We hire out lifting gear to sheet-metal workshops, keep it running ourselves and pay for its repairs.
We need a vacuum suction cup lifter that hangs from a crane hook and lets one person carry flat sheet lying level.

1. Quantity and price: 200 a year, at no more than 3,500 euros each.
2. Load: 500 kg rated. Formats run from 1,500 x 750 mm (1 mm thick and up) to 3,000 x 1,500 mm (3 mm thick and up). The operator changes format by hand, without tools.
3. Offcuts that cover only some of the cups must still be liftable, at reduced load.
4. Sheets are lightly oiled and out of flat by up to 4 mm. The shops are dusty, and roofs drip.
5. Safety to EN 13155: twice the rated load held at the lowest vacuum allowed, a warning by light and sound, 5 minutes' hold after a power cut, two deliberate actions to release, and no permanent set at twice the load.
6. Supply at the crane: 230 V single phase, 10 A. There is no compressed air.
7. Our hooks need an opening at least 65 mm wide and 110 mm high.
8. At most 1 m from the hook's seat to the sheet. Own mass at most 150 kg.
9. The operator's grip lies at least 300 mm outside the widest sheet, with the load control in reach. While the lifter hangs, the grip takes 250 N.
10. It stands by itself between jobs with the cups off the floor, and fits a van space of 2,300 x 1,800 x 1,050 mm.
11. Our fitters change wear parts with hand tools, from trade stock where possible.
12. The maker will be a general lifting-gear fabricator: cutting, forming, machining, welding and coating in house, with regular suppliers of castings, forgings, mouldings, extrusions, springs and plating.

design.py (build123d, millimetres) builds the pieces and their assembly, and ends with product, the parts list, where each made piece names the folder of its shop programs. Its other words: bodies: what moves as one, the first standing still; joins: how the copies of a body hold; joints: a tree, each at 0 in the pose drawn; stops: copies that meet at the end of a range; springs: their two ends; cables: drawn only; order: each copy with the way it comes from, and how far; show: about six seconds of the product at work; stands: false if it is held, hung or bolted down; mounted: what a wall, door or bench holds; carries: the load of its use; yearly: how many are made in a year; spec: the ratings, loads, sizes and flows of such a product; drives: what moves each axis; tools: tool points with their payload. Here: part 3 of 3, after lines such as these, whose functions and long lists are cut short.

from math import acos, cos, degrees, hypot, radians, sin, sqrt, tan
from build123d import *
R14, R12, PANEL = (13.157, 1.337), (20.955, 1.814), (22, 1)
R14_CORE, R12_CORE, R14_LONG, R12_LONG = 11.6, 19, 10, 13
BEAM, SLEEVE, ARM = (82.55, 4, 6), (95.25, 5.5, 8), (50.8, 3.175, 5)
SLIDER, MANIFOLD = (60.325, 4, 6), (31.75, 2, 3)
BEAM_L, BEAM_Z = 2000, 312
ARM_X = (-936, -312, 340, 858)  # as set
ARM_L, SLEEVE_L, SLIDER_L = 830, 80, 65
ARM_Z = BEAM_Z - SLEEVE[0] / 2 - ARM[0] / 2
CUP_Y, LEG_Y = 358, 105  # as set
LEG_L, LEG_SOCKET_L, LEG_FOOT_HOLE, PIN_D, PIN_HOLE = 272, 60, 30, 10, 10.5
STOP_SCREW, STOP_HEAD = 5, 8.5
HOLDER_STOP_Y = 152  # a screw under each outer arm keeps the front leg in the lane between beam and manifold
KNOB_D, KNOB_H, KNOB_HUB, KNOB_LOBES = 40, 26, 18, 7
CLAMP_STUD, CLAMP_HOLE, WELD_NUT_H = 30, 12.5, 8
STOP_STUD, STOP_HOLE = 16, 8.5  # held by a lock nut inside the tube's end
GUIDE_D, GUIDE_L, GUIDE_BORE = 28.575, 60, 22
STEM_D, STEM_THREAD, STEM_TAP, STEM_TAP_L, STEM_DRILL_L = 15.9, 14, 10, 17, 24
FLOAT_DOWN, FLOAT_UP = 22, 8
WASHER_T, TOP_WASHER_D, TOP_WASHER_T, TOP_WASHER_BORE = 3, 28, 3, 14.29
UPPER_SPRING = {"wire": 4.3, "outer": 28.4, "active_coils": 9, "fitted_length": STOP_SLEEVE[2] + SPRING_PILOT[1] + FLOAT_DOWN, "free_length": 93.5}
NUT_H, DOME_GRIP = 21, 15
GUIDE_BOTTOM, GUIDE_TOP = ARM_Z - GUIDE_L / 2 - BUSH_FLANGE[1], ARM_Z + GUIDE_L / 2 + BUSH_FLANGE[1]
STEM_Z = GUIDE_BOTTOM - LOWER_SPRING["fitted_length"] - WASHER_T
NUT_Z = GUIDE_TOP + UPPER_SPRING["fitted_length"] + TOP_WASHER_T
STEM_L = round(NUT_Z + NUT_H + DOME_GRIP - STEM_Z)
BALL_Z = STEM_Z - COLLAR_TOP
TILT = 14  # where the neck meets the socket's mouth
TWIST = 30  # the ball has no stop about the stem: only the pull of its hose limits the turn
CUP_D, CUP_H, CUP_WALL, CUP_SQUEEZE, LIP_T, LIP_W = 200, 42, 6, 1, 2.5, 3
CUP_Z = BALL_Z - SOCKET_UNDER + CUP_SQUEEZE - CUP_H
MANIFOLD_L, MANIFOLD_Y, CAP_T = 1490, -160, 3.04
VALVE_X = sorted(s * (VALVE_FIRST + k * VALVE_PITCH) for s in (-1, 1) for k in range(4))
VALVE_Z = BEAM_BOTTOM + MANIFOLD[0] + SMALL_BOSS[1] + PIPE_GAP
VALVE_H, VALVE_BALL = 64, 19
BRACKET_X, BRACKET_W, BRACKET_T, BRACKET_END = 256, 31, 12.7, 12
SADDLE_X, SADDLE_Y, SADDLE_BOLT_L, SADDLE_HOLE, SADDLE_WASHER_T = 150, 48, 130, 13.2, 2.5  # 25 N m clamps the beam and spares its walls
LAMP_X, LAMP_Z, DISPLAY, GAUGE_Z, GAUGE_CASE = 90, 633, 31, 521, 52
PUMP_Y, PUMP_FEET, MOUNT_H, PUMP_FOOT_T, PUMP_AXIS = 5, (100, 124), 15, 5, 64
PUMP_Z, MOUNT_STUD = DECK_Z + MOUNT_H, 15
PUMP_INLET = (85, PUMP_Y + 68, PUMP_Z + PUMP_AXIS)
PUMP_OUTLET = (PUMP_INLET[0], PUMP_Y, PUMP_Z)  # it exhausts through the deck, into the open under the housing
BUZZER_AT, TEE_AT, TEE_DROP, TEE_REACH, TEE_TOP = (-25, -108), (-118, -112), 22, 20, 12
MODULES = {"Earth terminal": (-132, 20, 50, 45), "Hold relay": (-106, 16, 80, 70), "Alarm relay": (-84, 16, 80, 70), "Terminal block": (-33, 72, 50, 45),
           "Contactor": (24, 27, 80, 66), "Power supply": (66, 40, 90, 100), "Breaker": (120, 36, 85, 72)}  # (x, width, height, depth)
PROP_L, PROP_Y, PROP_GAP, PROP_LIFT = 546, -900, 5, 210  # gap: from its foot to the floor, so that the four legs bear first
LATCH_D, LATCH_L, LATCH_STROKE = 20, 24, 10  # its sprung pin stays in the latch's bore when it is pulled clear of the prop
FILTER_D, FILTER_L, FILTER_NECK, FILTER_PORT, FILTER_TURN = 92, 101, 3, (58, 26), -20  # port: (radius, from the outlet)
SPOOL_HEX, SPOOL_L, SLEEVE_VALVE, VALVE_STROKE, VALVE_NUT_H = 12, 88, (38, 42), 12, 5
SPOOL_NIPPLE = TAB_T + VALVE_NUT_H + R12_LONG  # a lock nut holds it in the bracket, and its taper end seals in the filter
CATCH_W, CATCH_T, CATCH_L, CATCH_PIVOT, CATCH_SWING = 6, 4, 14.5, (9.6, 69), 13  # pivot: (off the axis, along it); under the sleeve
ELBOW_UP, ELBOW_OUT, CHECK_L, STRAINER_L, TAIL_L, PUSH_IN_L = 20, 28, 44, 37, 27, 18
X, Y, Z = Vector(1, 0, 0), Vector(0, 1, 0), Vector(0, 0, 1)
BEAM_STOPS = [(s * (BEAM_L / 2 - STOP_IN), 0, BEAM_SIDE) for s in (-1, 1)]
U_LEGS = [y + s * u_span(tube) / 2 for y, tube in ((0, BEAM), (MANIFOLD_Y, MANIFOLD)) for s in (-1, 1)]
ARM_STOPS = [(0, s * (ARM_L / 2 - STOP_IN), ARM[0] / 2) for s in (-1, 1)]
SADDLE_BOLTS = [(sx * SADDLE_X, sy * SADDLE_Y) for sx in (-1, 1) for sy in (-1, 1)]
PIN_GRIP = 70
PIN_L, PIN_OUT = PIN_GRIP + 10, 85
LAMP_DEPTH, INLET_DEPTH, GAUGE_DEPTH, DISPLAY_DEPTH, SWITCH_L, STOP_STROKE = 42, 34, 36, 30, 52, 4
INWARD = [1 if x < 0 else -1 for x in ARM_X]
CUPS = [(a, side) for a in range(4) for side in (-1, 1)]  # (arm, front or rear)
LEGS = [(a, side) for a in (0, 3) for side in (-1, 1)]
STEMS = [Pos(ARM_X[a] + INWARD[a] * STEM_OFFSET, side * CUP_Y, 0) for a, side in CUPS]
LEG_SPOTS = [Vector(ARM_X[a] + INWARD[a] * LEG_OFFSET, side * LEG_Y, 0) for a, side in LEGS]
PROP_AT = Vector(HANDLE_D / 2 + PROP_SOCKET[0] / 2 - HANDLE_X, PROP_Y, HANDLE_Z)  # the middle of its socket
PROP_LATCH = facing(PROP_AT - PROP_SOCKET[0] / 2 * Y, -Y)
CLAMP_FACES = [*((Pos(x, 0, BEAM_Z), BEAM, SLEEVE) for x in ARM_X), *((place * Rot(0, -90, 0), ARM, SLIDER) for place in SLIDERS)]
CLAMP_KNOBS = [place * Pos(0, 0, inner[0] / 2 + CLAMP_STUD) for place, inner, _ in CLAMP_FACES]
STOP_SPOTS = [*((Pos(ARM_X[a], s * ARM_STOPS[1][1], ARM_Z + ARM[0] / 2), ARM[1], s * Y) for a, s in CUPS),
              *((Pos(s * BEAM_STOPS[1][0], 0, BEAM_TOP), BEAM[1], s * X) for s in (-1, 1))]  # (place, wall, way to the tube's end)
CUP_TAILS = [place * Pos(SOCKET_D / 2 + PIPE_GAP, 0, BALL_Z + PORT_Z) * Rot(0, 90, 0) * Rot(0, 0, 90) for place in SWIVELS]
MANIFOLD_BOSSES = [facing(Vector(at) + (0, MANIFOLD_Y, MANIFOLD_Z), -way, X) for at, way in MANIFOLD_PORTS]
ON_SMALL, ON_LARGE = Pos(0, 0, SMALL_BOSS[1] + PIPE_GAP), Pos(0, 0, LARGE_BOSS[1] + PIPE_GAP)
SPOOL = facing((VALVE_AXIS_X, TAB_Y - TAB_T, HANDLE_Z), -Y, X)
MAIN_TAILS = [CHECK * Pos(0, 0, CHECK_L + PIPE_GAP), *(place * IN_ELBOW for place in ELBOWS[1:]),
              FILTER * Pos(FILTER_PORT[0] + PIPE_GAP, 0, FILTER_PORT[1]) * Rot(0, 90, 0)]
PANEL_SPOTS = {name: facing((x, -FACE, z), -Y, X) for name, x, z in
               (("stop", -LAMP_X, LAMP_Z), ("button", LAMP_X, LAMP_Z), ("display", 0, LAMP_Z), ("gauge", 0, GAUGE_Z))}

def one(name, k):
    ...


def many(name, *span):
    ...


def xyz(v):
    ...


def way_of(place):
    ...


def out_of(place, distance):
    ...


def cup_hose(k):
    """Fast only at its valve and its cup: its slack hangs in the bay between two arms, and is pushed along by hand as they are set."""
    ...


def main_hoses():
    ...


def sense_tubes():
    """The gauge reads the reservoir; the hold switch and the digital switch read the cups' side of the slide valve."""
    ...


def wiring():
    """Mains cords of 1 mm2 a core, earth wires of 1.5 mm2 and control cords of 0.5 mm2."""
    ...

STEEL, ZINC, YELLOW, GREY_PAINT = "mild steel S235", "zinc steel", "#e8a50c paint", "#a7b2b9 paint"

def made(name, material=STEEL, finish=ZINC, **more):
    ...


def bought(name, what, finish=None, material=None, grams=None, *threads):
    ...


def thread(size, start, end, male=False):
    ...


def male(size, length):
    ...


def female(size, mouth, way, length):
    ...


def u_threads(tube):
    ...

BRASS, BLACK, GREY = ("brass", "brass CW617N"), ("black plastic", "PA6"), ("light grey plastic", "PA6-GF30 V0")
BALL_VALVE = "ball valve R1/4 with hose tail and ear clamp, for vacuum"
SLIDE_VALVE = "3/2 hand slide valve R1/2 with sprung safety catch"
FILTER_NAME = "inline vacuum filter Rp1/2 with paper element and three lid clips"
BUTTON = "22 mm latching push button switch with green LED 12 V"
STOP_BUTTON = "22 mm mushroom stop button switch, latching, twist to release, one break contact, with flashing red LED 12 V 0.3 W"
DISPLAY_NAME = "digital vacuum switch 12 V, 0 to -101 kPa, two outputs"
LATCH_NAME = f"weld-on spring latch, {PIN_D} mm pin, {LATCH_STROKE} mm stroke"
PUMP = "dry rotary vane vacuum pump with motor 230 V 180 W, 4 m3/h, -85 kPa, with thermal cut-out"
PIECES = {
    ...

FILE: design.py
    **made("Handle", "structural steel S355", YELLOW), **made("Handle lug", finish=YELLOW), **made("Valve bracket", finish=YELLOW),
    **made("Prop socket", finish=YELLOW), **made("Handle prop"),
    **bought("Cup screw", "ISO4762 M6x20"), **bought("Saddle bolt", f"ISO4017 M12x{SADDLE_BOLT_L}"), **bought("Handle bolt", "ISO4017 M8x16"),
    **bought("Cover screw", "ISO7380 M5x10"), **bought("Eye screw", "ISO7380 M5x10"), **bought("Grille screw", "ISO7380 M4x10", "blackened steel"),
    **bought("Deck screw", "ISO7380 M6x20", ZINC), **bought("Deck nut", "CLINCH M6"), **bought("Stop screw", "ISO4762 M5x6", ZINC),
    **bought("Earth screw", "ISO7380 M5x12"), **bought("Earth stud", "STUD M5x12"),
    **bought("Strap screw", "ISO7380 M5x12"), **bought("Earth nut", "ISO7040 M5"), **bought("Strap nut", "ISO7040 M5"),
    **bought("U bolt nut", "ISO7040 M6"), **bought("Mount nut", "ISO7040 M6"), **bought("Stop nut", "ISO7040 M8"),
    **bought("Saddle washer", "ISO7089 M12"), **bought("Saddle nut", "ISO7040 M12"),
    **bought("Foot washer", "ISO7089 M16"), **bought("Lock screw", "ISO4026 M4x4"),
    **bought("Stem nut", "high hexagon nut DIN 6330 M14", ZINC, "steel C45", 45, female((STEM_THREAD, 2), (0, 0, 0), Z, NUT_H)), **bought("Dome nut", "DIN1587 M14"),
    **bought("Weld nut", "hexagon weld nut DIN 929 M10", ZINC, STEEL, 10, female((10, 1.5), (0, 0, 0), Z, WELD_NUT_H)),
    **bought("Clamp knob", "star knob DIN 6336, 40 mm, steel stud M10x30", *BLACK, 42, male((10, 1.5), CLAMP_STUD)),
    **bought("Stop knob", "star knob DIN 6336, 40 mm, steel stud M8x16", *BLACK, 28, male((8, 1.25), STOP_STUD)),
    **bought("Leg pin", f"ball lock pin {PIN_D} x {PIN_GRIP}", "stainless steel", "stainless steel 304", 60),
    **bought("Prop latch", LATCH_NAME, YELLOW, STEEL, 44), **bought("Prop pin", LATCH_NAME, ZINC, "steel C45", 57),
    **bought("Guide bush", "flanged bronze bush 16 x 22 x 20, flange 28 x 3", "bronze", "sintered bronze", 29),
    **bought("Beam U bolt", "square U-bolt M6 for 83 mm tube", ZINC, STEEL, 64, *u_threads(BEAM)),
    **bought("Manifold U bolt", "square U-bolt M6 for 32 mm tube", ZINC, STEEL, 30, *u_threads(MANIFOLD)),
    **bought("Ball valve", BALL_VALVE, *BRASS, 105, male(R14, R14_LONG)), **bought("Valve lever", BALL_VALVE, "black plastic", STEEL, 15),
    **bought("Hose tail", "hose tail R1/4 x 10 with ear clamp", "nickel", BRASS[1], 32, male(R14, R14_LONG)),
    **bought("Main hose tail", "hose tail R1/2 x 10 with ear clamp", *BRASS, 60, male(R12, R12_LONG)),
    **bought("Tube connector", "push-in fitting R1/4 x 6", "nickel", BRASS[1], 18, male(R14, R14_LONG)),
    **bought("Elbow", "street elbow R1/2 x Rp1/2", *BRASS, 130, male(R12, R12_LONG), female(R12, (ELBOW_OUT, 0, ELBOW_UP), -X, R12_LONG + 1)),
    **bought("Check valve", "vacuum check valve R1/2 with NBR seat, opening at 1 kPa", *BRASS, 140,
             male(R12, R12_LONG), female(R12, (0, 0, CHECK_L), -Z, R12_LONG + 1)),
    **bought("Strainer", "inline filter R1/2 with 40 um stainless gauze", *BRASS, 130, male(R12, R12_LONG), female(R12, (0, 0, STRAINER_L), -Z, R12_LONG + 1)),
    **bought("Silencer", "long-neck sintered bronze silencer R1/4", *BRASS, 45, male(R14, R14_LONG)),
    **bought("Sense tee", "bulkhead push-in tee 6 x Rp1/4 x 6", "nickel", BRASS[1], 70,
             thread(PANEL, (0, 0, 0), (0, 0, TEE_TOP), True), female(R14, (0, 0, TEE_TOP), -Z, R14_LONG + 1)),
    **bought("Drain plug", "hexagon pipe plug R1/4", *BRASS, 20, male(R14, R14_LONG)),
    **bought("Slide valve", SLIDE_VALVE, *BRASS, 230, male(R12, SPOOL_NIPPLE), female(R12, (0, 0, SPOOL_L), -Z, R12_LONG + 1)),
    **bought("Valve sleeve", SLIDE_VALVE, "#1e8fd0 paint", "aluminium 6061-T6", 65), **bought("Valve catch", SLIDE_VALVE, "stainless steel", "stainless steel 304", 3),
    **bought("Valve nut", "pipe lock nut G1/2", *BRASS, 12, female(R12, (0, 0, 0), Z, VALVE_NUT_H)),
    **bought("Handle cap", "ribbed end plug for 28.6 x 2.5 tube", "black plastic", "LDPE", 4),
    **bought("Prop cap", "square end plug for 25.4 x 3.2 tube", "black plastic", "LDPE", 4),
    **bought("Cover seal", "self-adhesive closed-cell EPDM foam tape 3 x 26, 2.2 m", "black foam", "foam", 25),
    **bought("Filter", FILTER_NAME, "black paint", "steel DC01", 620, female(R12, (0, 0, 0), Z, 15), female(R12, (FILTER_PORT[0], 0, FILTER_PORT[1]), -X, 15)),
    **bought("Filter clip", FILTER_NAME, ZINC, "spring steel", 14),
    **bought("Twin hose tie", "cable tie 4.8 x 200", *BLACK, 1), **bought("Hose tie", "cable tie 4.8 x 160", *BLACK, 1),
    **bought("Pair tie", "cable tie 4.8 x 120", *BLACK, 1),
    **bought("Pump rotor", PUMP, "steel", "steel C45", 320),
    **bought("Vacuum pump", PUMP, "grey paint", "aluminium A380", 6700,
             female(R12, Vector(PUMP_INLET) - (0, PUMP_Y, PUMP_Z), -Y, R12_LONG + 2), female(R14, Vector(PUMP_OUTLET) - (0, PUMP_Y, PUMP_Z), Z, R14_LONG + 1)),
    **bought("Pump mount", "rubber mount 20 x 15 with two studs M6x15", "black rubber", "rubber NR", 20,
             male((6, 1), MOUNT_STUD), thread((6, 1), (0, 0, MOUNT_H), (0, 0, MOUNT_H + MOUNT_STUD), True)),
    **bought("Grommet", "rubber grommet 16 x 22", "black rubber", "rubber EPDM", 3),
    **bought("Pump switch", "adjustable vacuum switch R1/4 12 V 2 A, on at -68 and off at -74 kPa", *BLACK, 85, male(R14, R14_LONG)),
    **bought("Hold switch", "diaphragm vacuum switch R1/4 12 V 2 A, closed beyond -2 kPa, proof to -100 kPa", *BLACK, 85, male(R14, R14_LONG)),
    **bought("Vacuum switch", DISPLAY_NAME, "white plastic", "ABS", 45), **bought("Switch screen", DISPLAY_NAME, "#20262a plastic", "PC", 1),
    **bought("Panel clip", "panel mounting clip for a 31 mm vacuum switch", *BLACK, 6),
    **bought("Vacuum gauge", "panel vacuum gauge 52 mm, 0 to -100 kPa", *BLACK, 110, male((GAUGE_CASE, 2), 25)),
    **bought("Gauge ring", "gauge ring nut M52x2", *BLACK, 10, female((GAUGE_CASE, 2), (0, 0, 0), Z, 10)),
    **bought("Stop button", STOP_BUTTON, "chrome", "PC", 40, male(PANEL, 20)), **bought("Stop head", STOP_BUTTON, "#c01824 plastic", "PC", 10),
    **bought("Alarm buzzer", "22 mm panel buzzer 12 V 0.5 W, 95 dB", "black plastic", "PC", 30, male(PANEL, 20)),
    **bought("Start button", BUTTON, "chrome", "PC", 35, male(PANEL, 20)), **bought("Button lens", BUTTON, "#1c7a34 plastic", "PC", 3),
    **bought("Mains inlet", "22 mm keyed panel inlet, 2 poles and earth, 250 V 10 A, for walls to 12 mm", "black plastic", GREY[1], 25, male(PANEL, 22)),
    **bought("Main switch", "22 mm rotary mains switch, 2 poles, 250 V 10 A, for walls to 12 mm", "black plastic", GREY[1], 40, male(PANEL, 22)),
    **bought("Panel nut", "panel nut M22x1", *BLACK, 2, female(PANEL, (0, 0, 0), Z, 5)),
    **bought("Earth lug", "ring terminal M5", "tin", "copper", 2),
    **bought("Mounting rail", "top-hat rail EN 60715, 35 x 7.5", ZINC, "galvanised steel DX51D", 115),
    **bought("Earth terminal", "rail earth terminal, 6 ways", "#7fb522 plastic", GREY[1], 30),
    **bought("Breaker", "rail circuit breaker, 2 poles, 230 V C4", *GREY, 220),
    **bought("Contactor", "rail contactor, 2 poles, 230 V 20 A, coil 12 V", *GREY, 150),
    **bought("Power supply", "rail power supply 230 V to 13.8 V 40 W with battery charger, fuse, and mains-present and battery-good contacts", *GREY, 300),
    **bought("Alarm relay", "rail relay 12 V, 2 changeover contacts", *GREY, 60), **bought("Hold relay", "rail relay 12 V, 2 changeover contacts", *GREY, 60),
    **bought("Terminal block", "rail terminal block, 14 ways", *GREY, 100),
    **bought("Battery fuse", "inline fuse holder with 5 x 20 fuse, 3.15 A", *BLACK, 8),
    **bought("Battery", "sealed lead battery 12 V 1.3 Ah", "dark grey plastic", "ABS", 570),
}

BODIES, JOINTS, STOPS, SPRINGS, JOINS = {"frame": ["Beam-1"]}, [], [], [], []


def joint(name, kind, on, moves, copies, at, axis, span, ends=(), **more):
    """Adds a body with its joint; ends: the two copies that meet at each end of the range."""
    BODIES[moves] = copies
    JOINTS.append({"name": name, "type": kind, "on": on, "moves": moves, "at": xyz(at), "axis": xyz(axis), "range": span, **more})
    STOPS.extend({"joint": name, "at": value, "between": list(pair)} for value, pair in zip(span, ends))


def clamped_slide(name, on, copies, knob, rail, axis, span, ends):
    """A sleeve that slides once its star knob is slackened by half a turn. At 5 N m the knob holds 750 N; the load on a slope of 10 degrees asks 230."""
    place = CLAMP_KNOBS[knob]
    joint(f"{name} slide", "slide", on, name, [*copies, one("Weld nut", knob)], CLAMP_FACES[knob][0].position, axis, [round(v, 2) for v in span], ends,
          after={f"{name} clamp": 180}, holds_by=[one("Clamp knob", knob), rail])
    joint(f"{name} clamp", "screw", name, f"{name} knob", [one("Clamp knob", knob)], place.position, way_of(place), [0, 3600], pitch=1.5, comes_out=True)
    JOINS.append([one("Weld nut", knob), copies[0], "weld"])


# Each slide's range holds with its neighbours as set; it grows as they are moved away
BEAM_END = BEAM_STOPS[1][0] - KNOB_HUB / 2 - SLEEVE_L / 2
BEAM_MIDDLE = BRACKET_X + BRACKET_W / 2 + SLEEVE_L / 2
for a, x in enumerate(ARM_X):
    mate, half = a ^ 1, a // 2
    fixed = (-INWARD[a] * BEAM_END, one("Stop knob", 8 + half)) if a in (0, 3) else (-INWARD[a] * BEAM_MIDDLE, one("Manifold bracket", half))
    ends = sorted([(fixed[0] - x, (one("Beam sleeve", a), fixed[1])),
                   (ARM_X[mate] - x + (CUP_D if mate < a else -CUP_D), (one("Cup rubber", 2 * a), one("Cup rubber", 2 * mate)))])
    clamped_slide(f"arm {a + 1}", "frame", [one("Beam sleeve", a), one("Cross arm", a), *many("Stop knob", 2 * a, 2 * a + 2), *many("Stop nut", 2 * a, 2 * a + 2),
                                            *([one("Stop screw", 4 + half)] if a in (0, 3) else [])], a, "Beam-1", X, *zip(*ends))
    JOINS.append([one("Cross arm", a), one("Beam sleeve", a), "weld"])

ARM_END = ARM_STOPS[1][1] - KNOB_HUB / 2 - SLIDER_L / 2
ARM_MIDDLE = SLEEVE[0] / 2 - SLEEVE[2] + sqrt(SLEEVE[2] ** 2 - (SLEEVE[2] - (SLIDER[0] - ARM[0]) / 2) ** 2) + SLIDER_L / 2
CUP_TO_LEG = CUP_Y - LEG_Y - CUP_D / 2 - ARM[0] / 2
for k, (a, side) in enumerate(CUPS):
    n, spot = k + 1, STEMS[k].position
    if a in (0, 3):
        inner = CUP_TO_LEG, (one("Cup rubber", k), one("Leg", LEGS.index((a, side))))
    elif side > 0:
        inner = CUP_Y - ARM_MIDDLE, (one("Slider", k), one("Beam sleeve", a))
    elif a == 1:
        inner = CUP_Y + min(U_LEGS) - BRACKET_END - GUIDE_D / 2, (one("Stem guide", k), "Manifold bracket-1")
    else:
        inner = CUP_Y + MANIFOLD_Y - MANIFOLD[0] / 2 - UPPER_SPRING["outer"] / 2, (one("Upper spring", k), "Manifold-1")
    clamped_slide(f"slider {n}", f"arm {a + 1}", [*(one(p, k) for p in ("Slider", "Stem guide", "Guide bush", "Stop sleeve", "Upper spring")),
                                                 one("Guide bush", k + 8)], 4 + k, one("Cross arm", a), -side * Y,
                  (CUP_Y - ARM_END, inner[0]), ((one("Slider", k), one("Stop knob", k)), inner[1]))
    joint(f"float {n}", "slide", f"slider {n}", f"stem {n}",
          [one(p, k) for p in ("Stem", "Ball stud", "Lock screw", "Foot washer", "Top washer", "Stem nut", "Dome nut", "Lower spring")],
          spot + ARM_Z * Z, Z, [-FLOAT_DOWN, FLOAT_UP], ((one("Top washer", k), one("Stop sleeve", k)), (one("Stem", k), one("Guide bush", k + 8))),
          holds_by="load")
    joint(f"swivel {n}", "ball", f"stem {n}", f"cup {n}",
          [*(one(p, k) for p in ("Swivel socket", "Ball seat", "Cup rubber", "Cup plate", "Cup mat", "Hose tail")), *many("Cup screw", 4 * k, 4 * k + 4)],
          spot + BALL_Z * Z, Z, {"tilt": [-TILT, TILT], "lean": [-TILT, TILT], "turn": [-TWIST, TWIST]}, holds_by="load")
    SPRINGS += [{"copy": one("Upper spring", k), "from": [f"slider {n}", xyz(spot + GUIDE_TOP * Z)], "to": [f"stem {n}", xyz(spot + (NUT_Z - TOP_WASHER_T) * Z)]},
                {"copy": one("Lower spring", k), "from": [f"stem {n}", xyz(spot + (STEM_Z + WASHER_T) * Z)], "to": [f"slider {n}", xyz(spot + GUIDE_BOTTOM * Z)]}]
    JOINS += [[one("Stem guide", k), one("Slider", k), "weld"], *([one("Guide bush", j), one("Stem guide", k), "press"] for j in (k, k + 8)),
              [one("Cup mat", k), one("Cup plate", k), "glue"]]

# The pin's balls keep it in, and the pin holds a leg at the two ends of its lift; unpinned, the leg hangs on its stop screw and comes out only upward
LEG_LIFT = round(ARM_Z - LEG_FOOT_HOLE, 2)
for k, (a, side) in enumerate(LEGS):
    n = k + 1
    if side < 0:
        outer = HOLDER_STOP_Y - STOP_HEAD / 2 - SLIDER_L / 2 - LEG_Y, (one("Slider", 8 + k), one("Stop screw", 4 + k // 2))
    else:
        outer = CUP_TO_LEG, (one("Leg", k), one("Cup rubber", CUPS.index((a, side))))
    clamped_slide(f"leg holder {n}", f"arm {a + 1}", [one("Slider", 8 + k), one("Leg socket", k)], 12 + k, one("Cross arm", a), side * Y,
                  (ARM_MIDDLE - LEG_Y, outer[0]), ((one("Slider", 8 + k), one("Beam sleeve", a)), outer[1]))
    joint(f"leg pin {n}", "slide", f"leg holder {n}", f"pin {n}", [one("Leg pin", k)], LEG_SPOTS[k] + ARM_Z * Z, side * Y, [0, PIN_OUT], comes_out=True)
    joint(f"leg lift {n}", "slide", f"leg holder {n}", f"leg {n}", [one("Leg", k), one("Stop screw", k)], LEG_SPOTS[k] + ARM_Z * Z, Z, [0, LEG_LIFT],
          [(one("Stop screw", k), one("Leg socket", k))], after={f"leg pin {n}": PIN_OUT}, holds_by=[one("Leg pin", k), one("Leg", k)], comes_out=True)
    JOINS.append([one("Leg socket", k), one("Slider", 8 + k), "weld"])

joint("prop pin", "slide", "frame", "prop lock", ["Prop pin-1"], PROP_LATCH.position, -Y, [0, LATCH_STROKE], [("Prop pin-1", "Prop latch-1")],
      holds_by=["Prop pin-1", "Prop latch-1"])
joint("prop lift", "slide", "frame", "prop", ["Handle prop-1", "Prop cap-1", *many("Stop screw", 6, 8)], PROP_AT, Z, [0, PROP_LIFT],
      [("Stop screw-7", "Prop socket-1"), ("Stop screw-8", "Prop socket-1")], after={"prop pin": LATCH_STROKE}, holds_by=["Prop pin-1", "Handle prop-1"])

for k, x in enumerate(VALVE_X):
    joint(f"ball valve {k + 1}", "hinge", "frame", f"lever {k + 1}", [one("Valve lever", k)], (x, MANIFOLD_Y, VALVE_Z + VALVE_BALL), -X, [0, 90],
          holds_by=[one("Valve lever", k), one("Ball valve", k)])
joint("grip", "slide", "frame", "valve sleeve", ["Valve sleeve-1"], SPOOL.position, Y, [0, VALVE_STROKE], [("Valve sleeve-1", "Slide valve-1")] * 2,
      holds_by=["Valve sleeve-1", "Slide valve-1"])
joint("catch", "hinge", "frame", "valve catch", ["Valve catch-1"], (SPOOL * Pos(0, *CATCH_PIVOT)).position, X, [0, CATCH_SWING],
      after={"grip": VALVE_STROKE}, holds_by=["Valve catch-1", "Slide valve-1"])

joint("stop", "slide", "frame", "stop head", ["Stop head-1"], PANEL_SPOTS["stop"].position, Y, [0, STOP_STROKE], holds_by=["Stop head-1", "Stop button-1"])
joint("start", "slide", "frame", "button", ["Button lens-1"], PANEL_SPOTS["button"].position, Y, [0, 2.5], holds_by=["Button lens-1", "Start button-1"])
BODIES["rotor"] = ["Pump rotor-1"]
JOINTS.append({"name": "pump", "type": "hinge", "on": "frame", "moves": "rotor", "at": [0, PUMP_Y, PUMP_Z + PUMP_AXIS], "axis": [1, 0, 0]})

# MIG welds, laid before the coating; those of beam and manifold run all round and are leak-tested. Their beads are left out
JOINS += [[copy, "Beam-1", "weld"] for copy in (*many("Beam end plate", 2), *many("Large boss", 2), *many("Small boss", 11, 14))]
JOINS += [[copy, "Manifold-1", "weld"] for copy in (*many("Manifold cap", 2), *many("Small boss", 11))]
JOINS += [[copy, side, "weld"] for side in many("Side plate", 2) for copy in ("Base plate-1", "Lifting eye-1", "Cover frame-1")]
JOINS += [["Cover frame-1", "Lifting eye-1", "weld"], ["Air duct-1", "Vent grille-1", "weld"]]
JOINS += [[copy, "Handle-1", "weld"] for copy in (*many("Handle lug", 2), "Valve bracket-1", "Prop socket-1")]
JOINS += [["Prop latch-1", "Prop socket-1", "weld"], ["Prop cap-1", "Handle prop-1", "press"]]
JOINS += [["Cover seal-1", "Cover frame-1", "glue"], *([copy, "Handle-1", "press"] for copy in many("Handle cap", 2))]
JOINS += [[copy, "Deck-1", "press"] for copy in many("Deck nut", 4)]
JOINS += [[f"{name}-1", "Mounting rail-1", "snap"] for name in MODULES]
JOINS += [["Panel clip-1", "Vacuum switch-1", "clamp"], ["Earth stud-1", "Rear cover-1", "press"]]
JOINS += [[copy, "Handle-1", "tie"] for copy in (*many("Twin hose tie", 5), *many("Hose tie", 2))]


def put(copies, way=None, travel=30):
    step = {"put": [copies] if isinstance(copies, str) else list(copies)}
    return step if way is None else {**step, "from": xyz(way), "travel": round(travel)}


def put_along(copy, *moves):
    return {"put": [copy], "path": [xyz(move) for move in moves]}


def end_stops(*span):
    return [put(many("Stop knob", *span), Z), *(put_along(one("Stop nut", k), -16 * Z, 40 * STOP_SPOTS[k][2]) for k in range(*span))]


def group(name, steps, way=None, travel=30):
    return [{"group": name, "steps": steps}, put(f"@{name}", way, travel)]


def cup_unit(k):
    """Slider, stem and cup, ready to go on the arm."""
    n, out = k + 1, way_of(CLAMP_KNOBS[4 + k])
    cup = [put(one("Swivel socket", k)), put(one("Hose tail", k), way_of(CUP_TAILS[k])), put(one("Ball stud", k), -Z, 70), put(one("Ball seat", k), -Z),
           put(one("Cup rubber", k), -Z, 50), put(one("Cup plate", k), -Z, 50), put(one("Cup mat", k), -Z), put(many("Cup screw", 4 * k, 4 * k + 4), -Z, 50),
           put(one("Foot washer", k), Z), put(one("Stem", k), Z), put(one("Lock screw", k), X, 10), put(one("Lower spring", k), Z, STEM_L + 10)]
    slider = [put(one("Slider", k)), put(one("Stem guide", k), -out), put(one("Weld nut", 4 + k), out), put(one("Guide bush", k), Z), put(one("Guide bush", k + 8), -Z)]
    return [*cup, *group(f"slider {n}", slider, Z, 200), *(put(one(p, k), Z, 135) for p in ("Stop sleeve", "Upper spring", "Top washer", "Stem nut", "Dome nut"))]


def order():
    """Screws in tapped steel go in with thread-locker. Hoses and wires are laid before the covers and the ties go on.
    The bosses of beam and manifold are welded, tapped and washed out while the tubes' ends are still open."""
    tank = [put("Beam-1"), put([*many("Large boss", 2), *many("Small boss", 11, 13)], Y), put("Small boss-14", -Z),
            *(put(one("Beam end plate", k), s * X, 40) for k, s in enumerate((-1, 1)))]
    frame = [put("Lifting eye-1"), put("Side plate-1", -X), put("Side plate-2", X), put("Base plate-1", -Z), put("Cover frame-1", Z, 490), put("Cover seal-1", Z, 490)]
    deck = [put("Deck-1"), put(many("Deck nut", 2), X), put(many("Deck nut", 2, 4), -X), put(many("Grommet", 4), Z),
            put(["Alarm buzzer-1", "Sense tee-1"], -Z, 50), put(many("Panel nut", 4, 6), Z, 50), put("Hold switch-1", Z),
            put("Earth screw-2", -Z), put("Earth lug-3", Z), put("Earth nut-3", Z), put(many("Pump mount", 4), Z), put(many("Mount nut", 4), -Z),
            put("Battery-1", Z), put("Battery strap-1", Z, 60), put(many("Strap screw", 2), Z), put(many("Strap nut", 2), -Z),
            put(["Vacuum pump-1", "Pump rotor-1"], Z, 80), put(many("Mount nut", 4, 8), Z), put("Elbow-3", Y), put("Main hose tail-3", -X), put("Silencer-1", -Z, 40)]
    housing = [*frame, put("Earth lug-4", Y), put("Eye screw-3", Y), *group("deck", deck, Y, 300),
               *group("intake", [put("Vent grille-1"), put("Air duct-1", X)], -X, 80), put("Vent grille-2", X)]
    for k, s in enumerate((-1, 1)):
        housing += [put([*many("Grille screw", 4 * k, 4 * k + 4), *many("Deck screw", 2 * k, 2 * k + 2)], s * X),
                    put(("Mains inlet-1", "Main switch-1")[k], s * X, 45), put(one("Panel nut", 2 + k), -s * X)]
    housing += [put("Mounting rail-1", Y, 150), put(many("Eye screw", 2), Y), put([f"{name}-1" for name in MODULES], Y, 150)]
    manifold = [put("Manifold-1"), put(many("Small boss", 9), Z), put("Small boss-10", Y), put("Small boss-11", -Z),
                put("Manifold cap-1", -X), put("Manifold cap-2", X), *(put([one("Ball valve", k), one("Valve lever", k)], Z) for k in range(8)),
                put("Hose tail-9", Z), put("Tube connector-2", Y), put("Drain plug-2", -Z)]
    handle = [put("Handle-1"), put("Valve bracket-1", Y, 700), put("Handle lug-1", X), put("Handle lug-2", -X), put(many("Handle cap", 2), Y),
              put("Prop socket-1", X), put("Prop latch-1", -Y), put("Handle prop-1", -Z, 90), put(many("Stop screw", 6, 8), X), put("Prop cap-1", Z),
              put("Prop pin-1", -Y, 50),
              put(["Slide valve-1", "Valve sleeve-1", "Valve catch-1"], -Y), put("Valve nut-1", Y), put(["Filter-1", *many("Filter clip", 3)], Y), put("Elbow-4", -Y),
              *(put(one("Main hose tail", k), way_of(MAIN_TAILS[k])) for k in (3, 4))]
    front = [put("Front cover-1"), put("Earth screw-1", -Y), put("Earth lug-1", Y), put("Earth nut-1", Y), put(["Stop button-1", "Stop head-1"], -Y, 50),
             put(["Start button-1", "Button lens-1"], -Y, 50), put(many("Panel nut", 2), Y, 50), put(["Vacuum switch-1", "Switch screen-1"], -Y, 40),
             put("Panel clip-1", Y, 40), put("Vacuum gauge-1", -Y, 55), put("Gauge ring-1", Y, 55)]
    rear = [put("Rear cover-1"), put("Earth stud-1", Y), put("Earth lug-2", -Y), put("Earth nut-2", -Y)]
    steps = [*tank, put("Drain plug-1", -Z), put("Strainer-1", Y), put("Elbow-1", Y), put("Elbow-2", Y), put(["Tube connector-1", "Pump switch-1"], Y, 70),
             put("Check valve-1", -X), put("Main hose tail-1", -X), put("Main hose tail-2", X),
             *group("housing", housing, Z, 50), put(many("Clamp bar", 2), -Z), put(many("Saddle bolt", 4), -Z, 140),
             *(put_along(one(name, k), 21 * Z, 130 * (Y if y > 0 else -Y)) for name in ("Saddle washer", "Saddle nut") for k, (_, y) in enumerate(SADDLE_BOLTS)),
             put(many("Beam U bolt", 2), Z, 110), put(many("Manifold bracket", 2), -Z), put([one("U bolt nut", k) for k in (0, 1, 4, 5)], -Z),
             *group("manifold", manifold, -Y, 80), put(many("Manifold U bolt", 2), Z, 60), put([one("U bolt nut", k) for k in (2, 3, 6, 7)], -Z)]
    for a in (1, 2, 0, 3):
        arm = [put(one("Cross arm", a)), put(one("Beam sleeve", a), Z), put(one("Weld nut", a), Z)]
        steps += [*group(f"arm {a + 1}", arm, -INWARD[a] * X, BEAM_L / 2 - abs(ARM_X[a]) + 60), put(one("Clamp knob", a), Z, 40)]
    steps += end_stops(8, 10)
    for k, (a, side) in enumerate(LEGS):
        holder = [put(one("Slider", 8 + k)), put(one("Leg socket", k), INWARD[a] * X), put(one("Weld nut", 12 + k), -INWARD[a] * X),
                  put(one("Leg", k), -Z, 80), put(one("Stop screw", k), -side * Y), put(one("Leg pin", k), side * Y, PIN_OUT)]
        steps += [*group(f"leg {k + 1}", holder, side * Y, 360), put(one("Clamp knob", 12 + k), -INWARD[a] * X, 40)]
    steps.append(put(many("Stop screw", 4, 6), -Z))
    for k, (a, side) in enumerate(CUPS):
        steps += [*group(f"cup {k + 1}", cup_unit(k), side * Y, 170), put(one("Clamp knob", 4 + k), -INWARD[a] * X, 40)]
    return [*steps, *end_stops(8), put("Battery fuse-1", -Y, 80), *group("front cover", front, -Y, 150), *group("rear cover", rear, Y, 150),
            put(many("Cover screw", 4), Z), put(many("Cover screw", 4, 8), -Y), put(many("Cover screw", 8, 12), Y),
            *group("handle", handle, -Y, 100), put(many("Handle bolt", 2), -X), put(many("Handle bolt", 2, 4), X),
            {"put": [*many("Twin hose tie", 5), *many("Hose tie", 2), *many("Pair tie", 2)], "in_place": "tied"}]


def every(name, count, value):
    return {name.format(k + 1): value for k in range(count)}


SHOW = [
    {"move": {**every("leg pin {}", 4, PIN_OUT), "prop pin": LATCH_STROKE, **every("arm {} clamp", 4, 360), **every("slider {} clamp", 8, 360)}, "seconds": 0.6},
    {"move": {**every("leg lift {}", 4, LEG_LIFT), "prop lift": PROP_LIFT, "arm 4 slide": 78}, "seconds": 1},
    {"move": {**every("leg pin {}", 4, 0), "prop pin": 0}, "seconds": 0.4},
    {"move": {**{f"arm {a + 1} slide": x - ARM_X[a] for a, x in enumerate((-830, -370, 370, 830))}, **every("slider {} slide", 8, 110)}, "seconds": 1.4},
    {"move": {**every("arm {} clamp", 4, 0), **every("slider {} clamp", 8, 0), **every("ball valve {}", 8, 90), "start": 2.5}, "seconds": 0.6},
    {"move": every("float {}", 8, 4), "seconds": 0.5},
    {"move": {"grip": VALVE_STROKE, "pump": 1440}, "seconds": 0.5},
    {"move": {"catch": CATCH_SWING}, "seconds": 0.2},
    {"light": True, "seconds": 0.2},
    {"move": {**every("float {}", 8, -17), **{f"swivel {k + 1}.tilt": 6 * side for k, (_, side) in enumerate(CUPS)}}, "seconds": 1},
]


def flow(inlet, outlet, bore, **valve):
    """Air that the pump draws from just inside one fitting to just inside the next."""
    return {"of": "air", "bar": -0.8, "in": xyz(inlet), "out": xyz(outlet), "bore": bore, **valve}


PAYLOAD = 500
RATED_N = round(PAYLOAD * 9.81)
FLOWS = [
    flow(STEMS[0].position + (CUP_Z + 8) * Z, out_of(CUP_TAILS[0], TAIL_L - 3), 6),
    flow((VALVE_X[0], MANIFOLD_Y, VALVE_Z + VALVE_H - 3), out_of(MANIFOLD_BOSSES[8] * ON_SMALL, TAIL_L - 3), 8, open={"ball valve 1": 90}, shut={"ball valve 1": 0}),
    flow(out_of(MAIN_TAILS[4], TAIL_L - 3), out_of(MAIN_TAILS[3], TAIL_L - 3), 8, open={"grip": VALVE_STROKE}, shut={"grip": 0}),
    flow(out_of(MAIN_TAILS[1], TAIL_L - 3), out_of(MAIN_TAILS[0], TAIL_L - 3), 8),
]

product = {
    "name": "Eight-cup vacuum sheet lifter, 500 kg",
    "yearly": 200,
    "pieces": PIECES,
    "bodies": BODIES,
    "joins": JOINS,
    "joints": JOINTS,
    "stops": STOPS,
    "springs": SPRINGS,
    "drives": [{"joint": "pump", "by": ["Vacuum pump-1", "Pump rotor-1"], "rated": 0.6, "peak": 1.3, "speed": 16800}],  # all else is set by hand
    # Rails: 230 V, 1.8 A (pump starting 6 A), from the keyed inlet through the main switch and a C4 breaker; mains cords, 1 mm2 a core.
    #        12 V, 0.5 A of 3 A, from the power supply, or without mains from the 1.3 Ah battery through its fuse; control cords, 0.5 mm2.
    #        No button or switch of the operator's lies in this rail. It feeds two lines, joined up at the terminal block:
    # Watch line, 0.15 A (8 hours on the battery): 12 V - hold switch. It is live while the cups are beyond -2 kPa, and dead once they are
    #        vented, so a parked lifter is silent and keeps its charge. It feeds the hold relay's coil and the digital vacuum switch,
    #        each by a control cord.
    # Ready line: 12 V - the supply's mains-present contact - start button, bridged by the hold relay's make contact - stop button's break contact.
    #        The start button therefore can't switch off a lifter that holds a load; the stop button always stops the pump.
    # Pump motor, 180 W: 20 A contactor, by a mains cord and an earth wire. It has no brake or encoder.
    # Contactor coil: ready line - pump switch, by a control cord each. It runs the pump for about 15 s a sheet, and opens 10 kPa short of the
    #        pump's ultimate vacuum (5 kPa at 500 m). With the pump stopped, check valve and reservoir hold the load.
    # Alarm relay coil: ready line - the supply's battery-good contact - the digital switch's output, which is on beyond -60 kPa.
    #        Make contact: green lamp in the start button. Break contact: buzzer, and red lamp in the stop button. Each by a control cord.
    # Alarm relay's common: from the hold relay's second changeover, by a control cord; its make side is on the watch line, its break side on
    #        the pump switch's output. So with a load on the cups, weak vacuum, the stop button, the main switch, lost mains or a weak battery
    #        all sound the alarm, and so does a pump that runs with no vacuum at the cups: an open cup or hose, or a reservoir not yet charged.
    # Frame, covers and deck: an earth wire each, from a screw of its own on masked metal to the earth terminal.
    "cables": [*(cup_hose(k) for k in range(8)), *main_hoses(), *sense_tubes(), *wiring()],
    "order": order(),
    "show": SHOW,
    # The load hangs on all eight cups; its tool point is their middle
    "tools": [{"on": "Beam-1", "at": [0, 0, round(CUP_Z, 1)], "payload_kg": PAYLOAD}],
    # The beam bears the whole rated load, and the stems' springs share it evenly among the eight cups.
    "carries": [{"on": ["Beam-1"], "newtons": RATED_N}, *({"on": [copy], "newtons": RATED_N / len(CUPS)} for copy in many("Cup plate", 8))],
    "stands": False,  # at work it hangs by its eye; parked, it stands on its legs, and the prop takes a lean on the handle
    "mounted": ["Lifting eye-1"],
    "spec": {"grams": 120400, "volts": 230, "watts": 320, "flows": FLOWS},
}
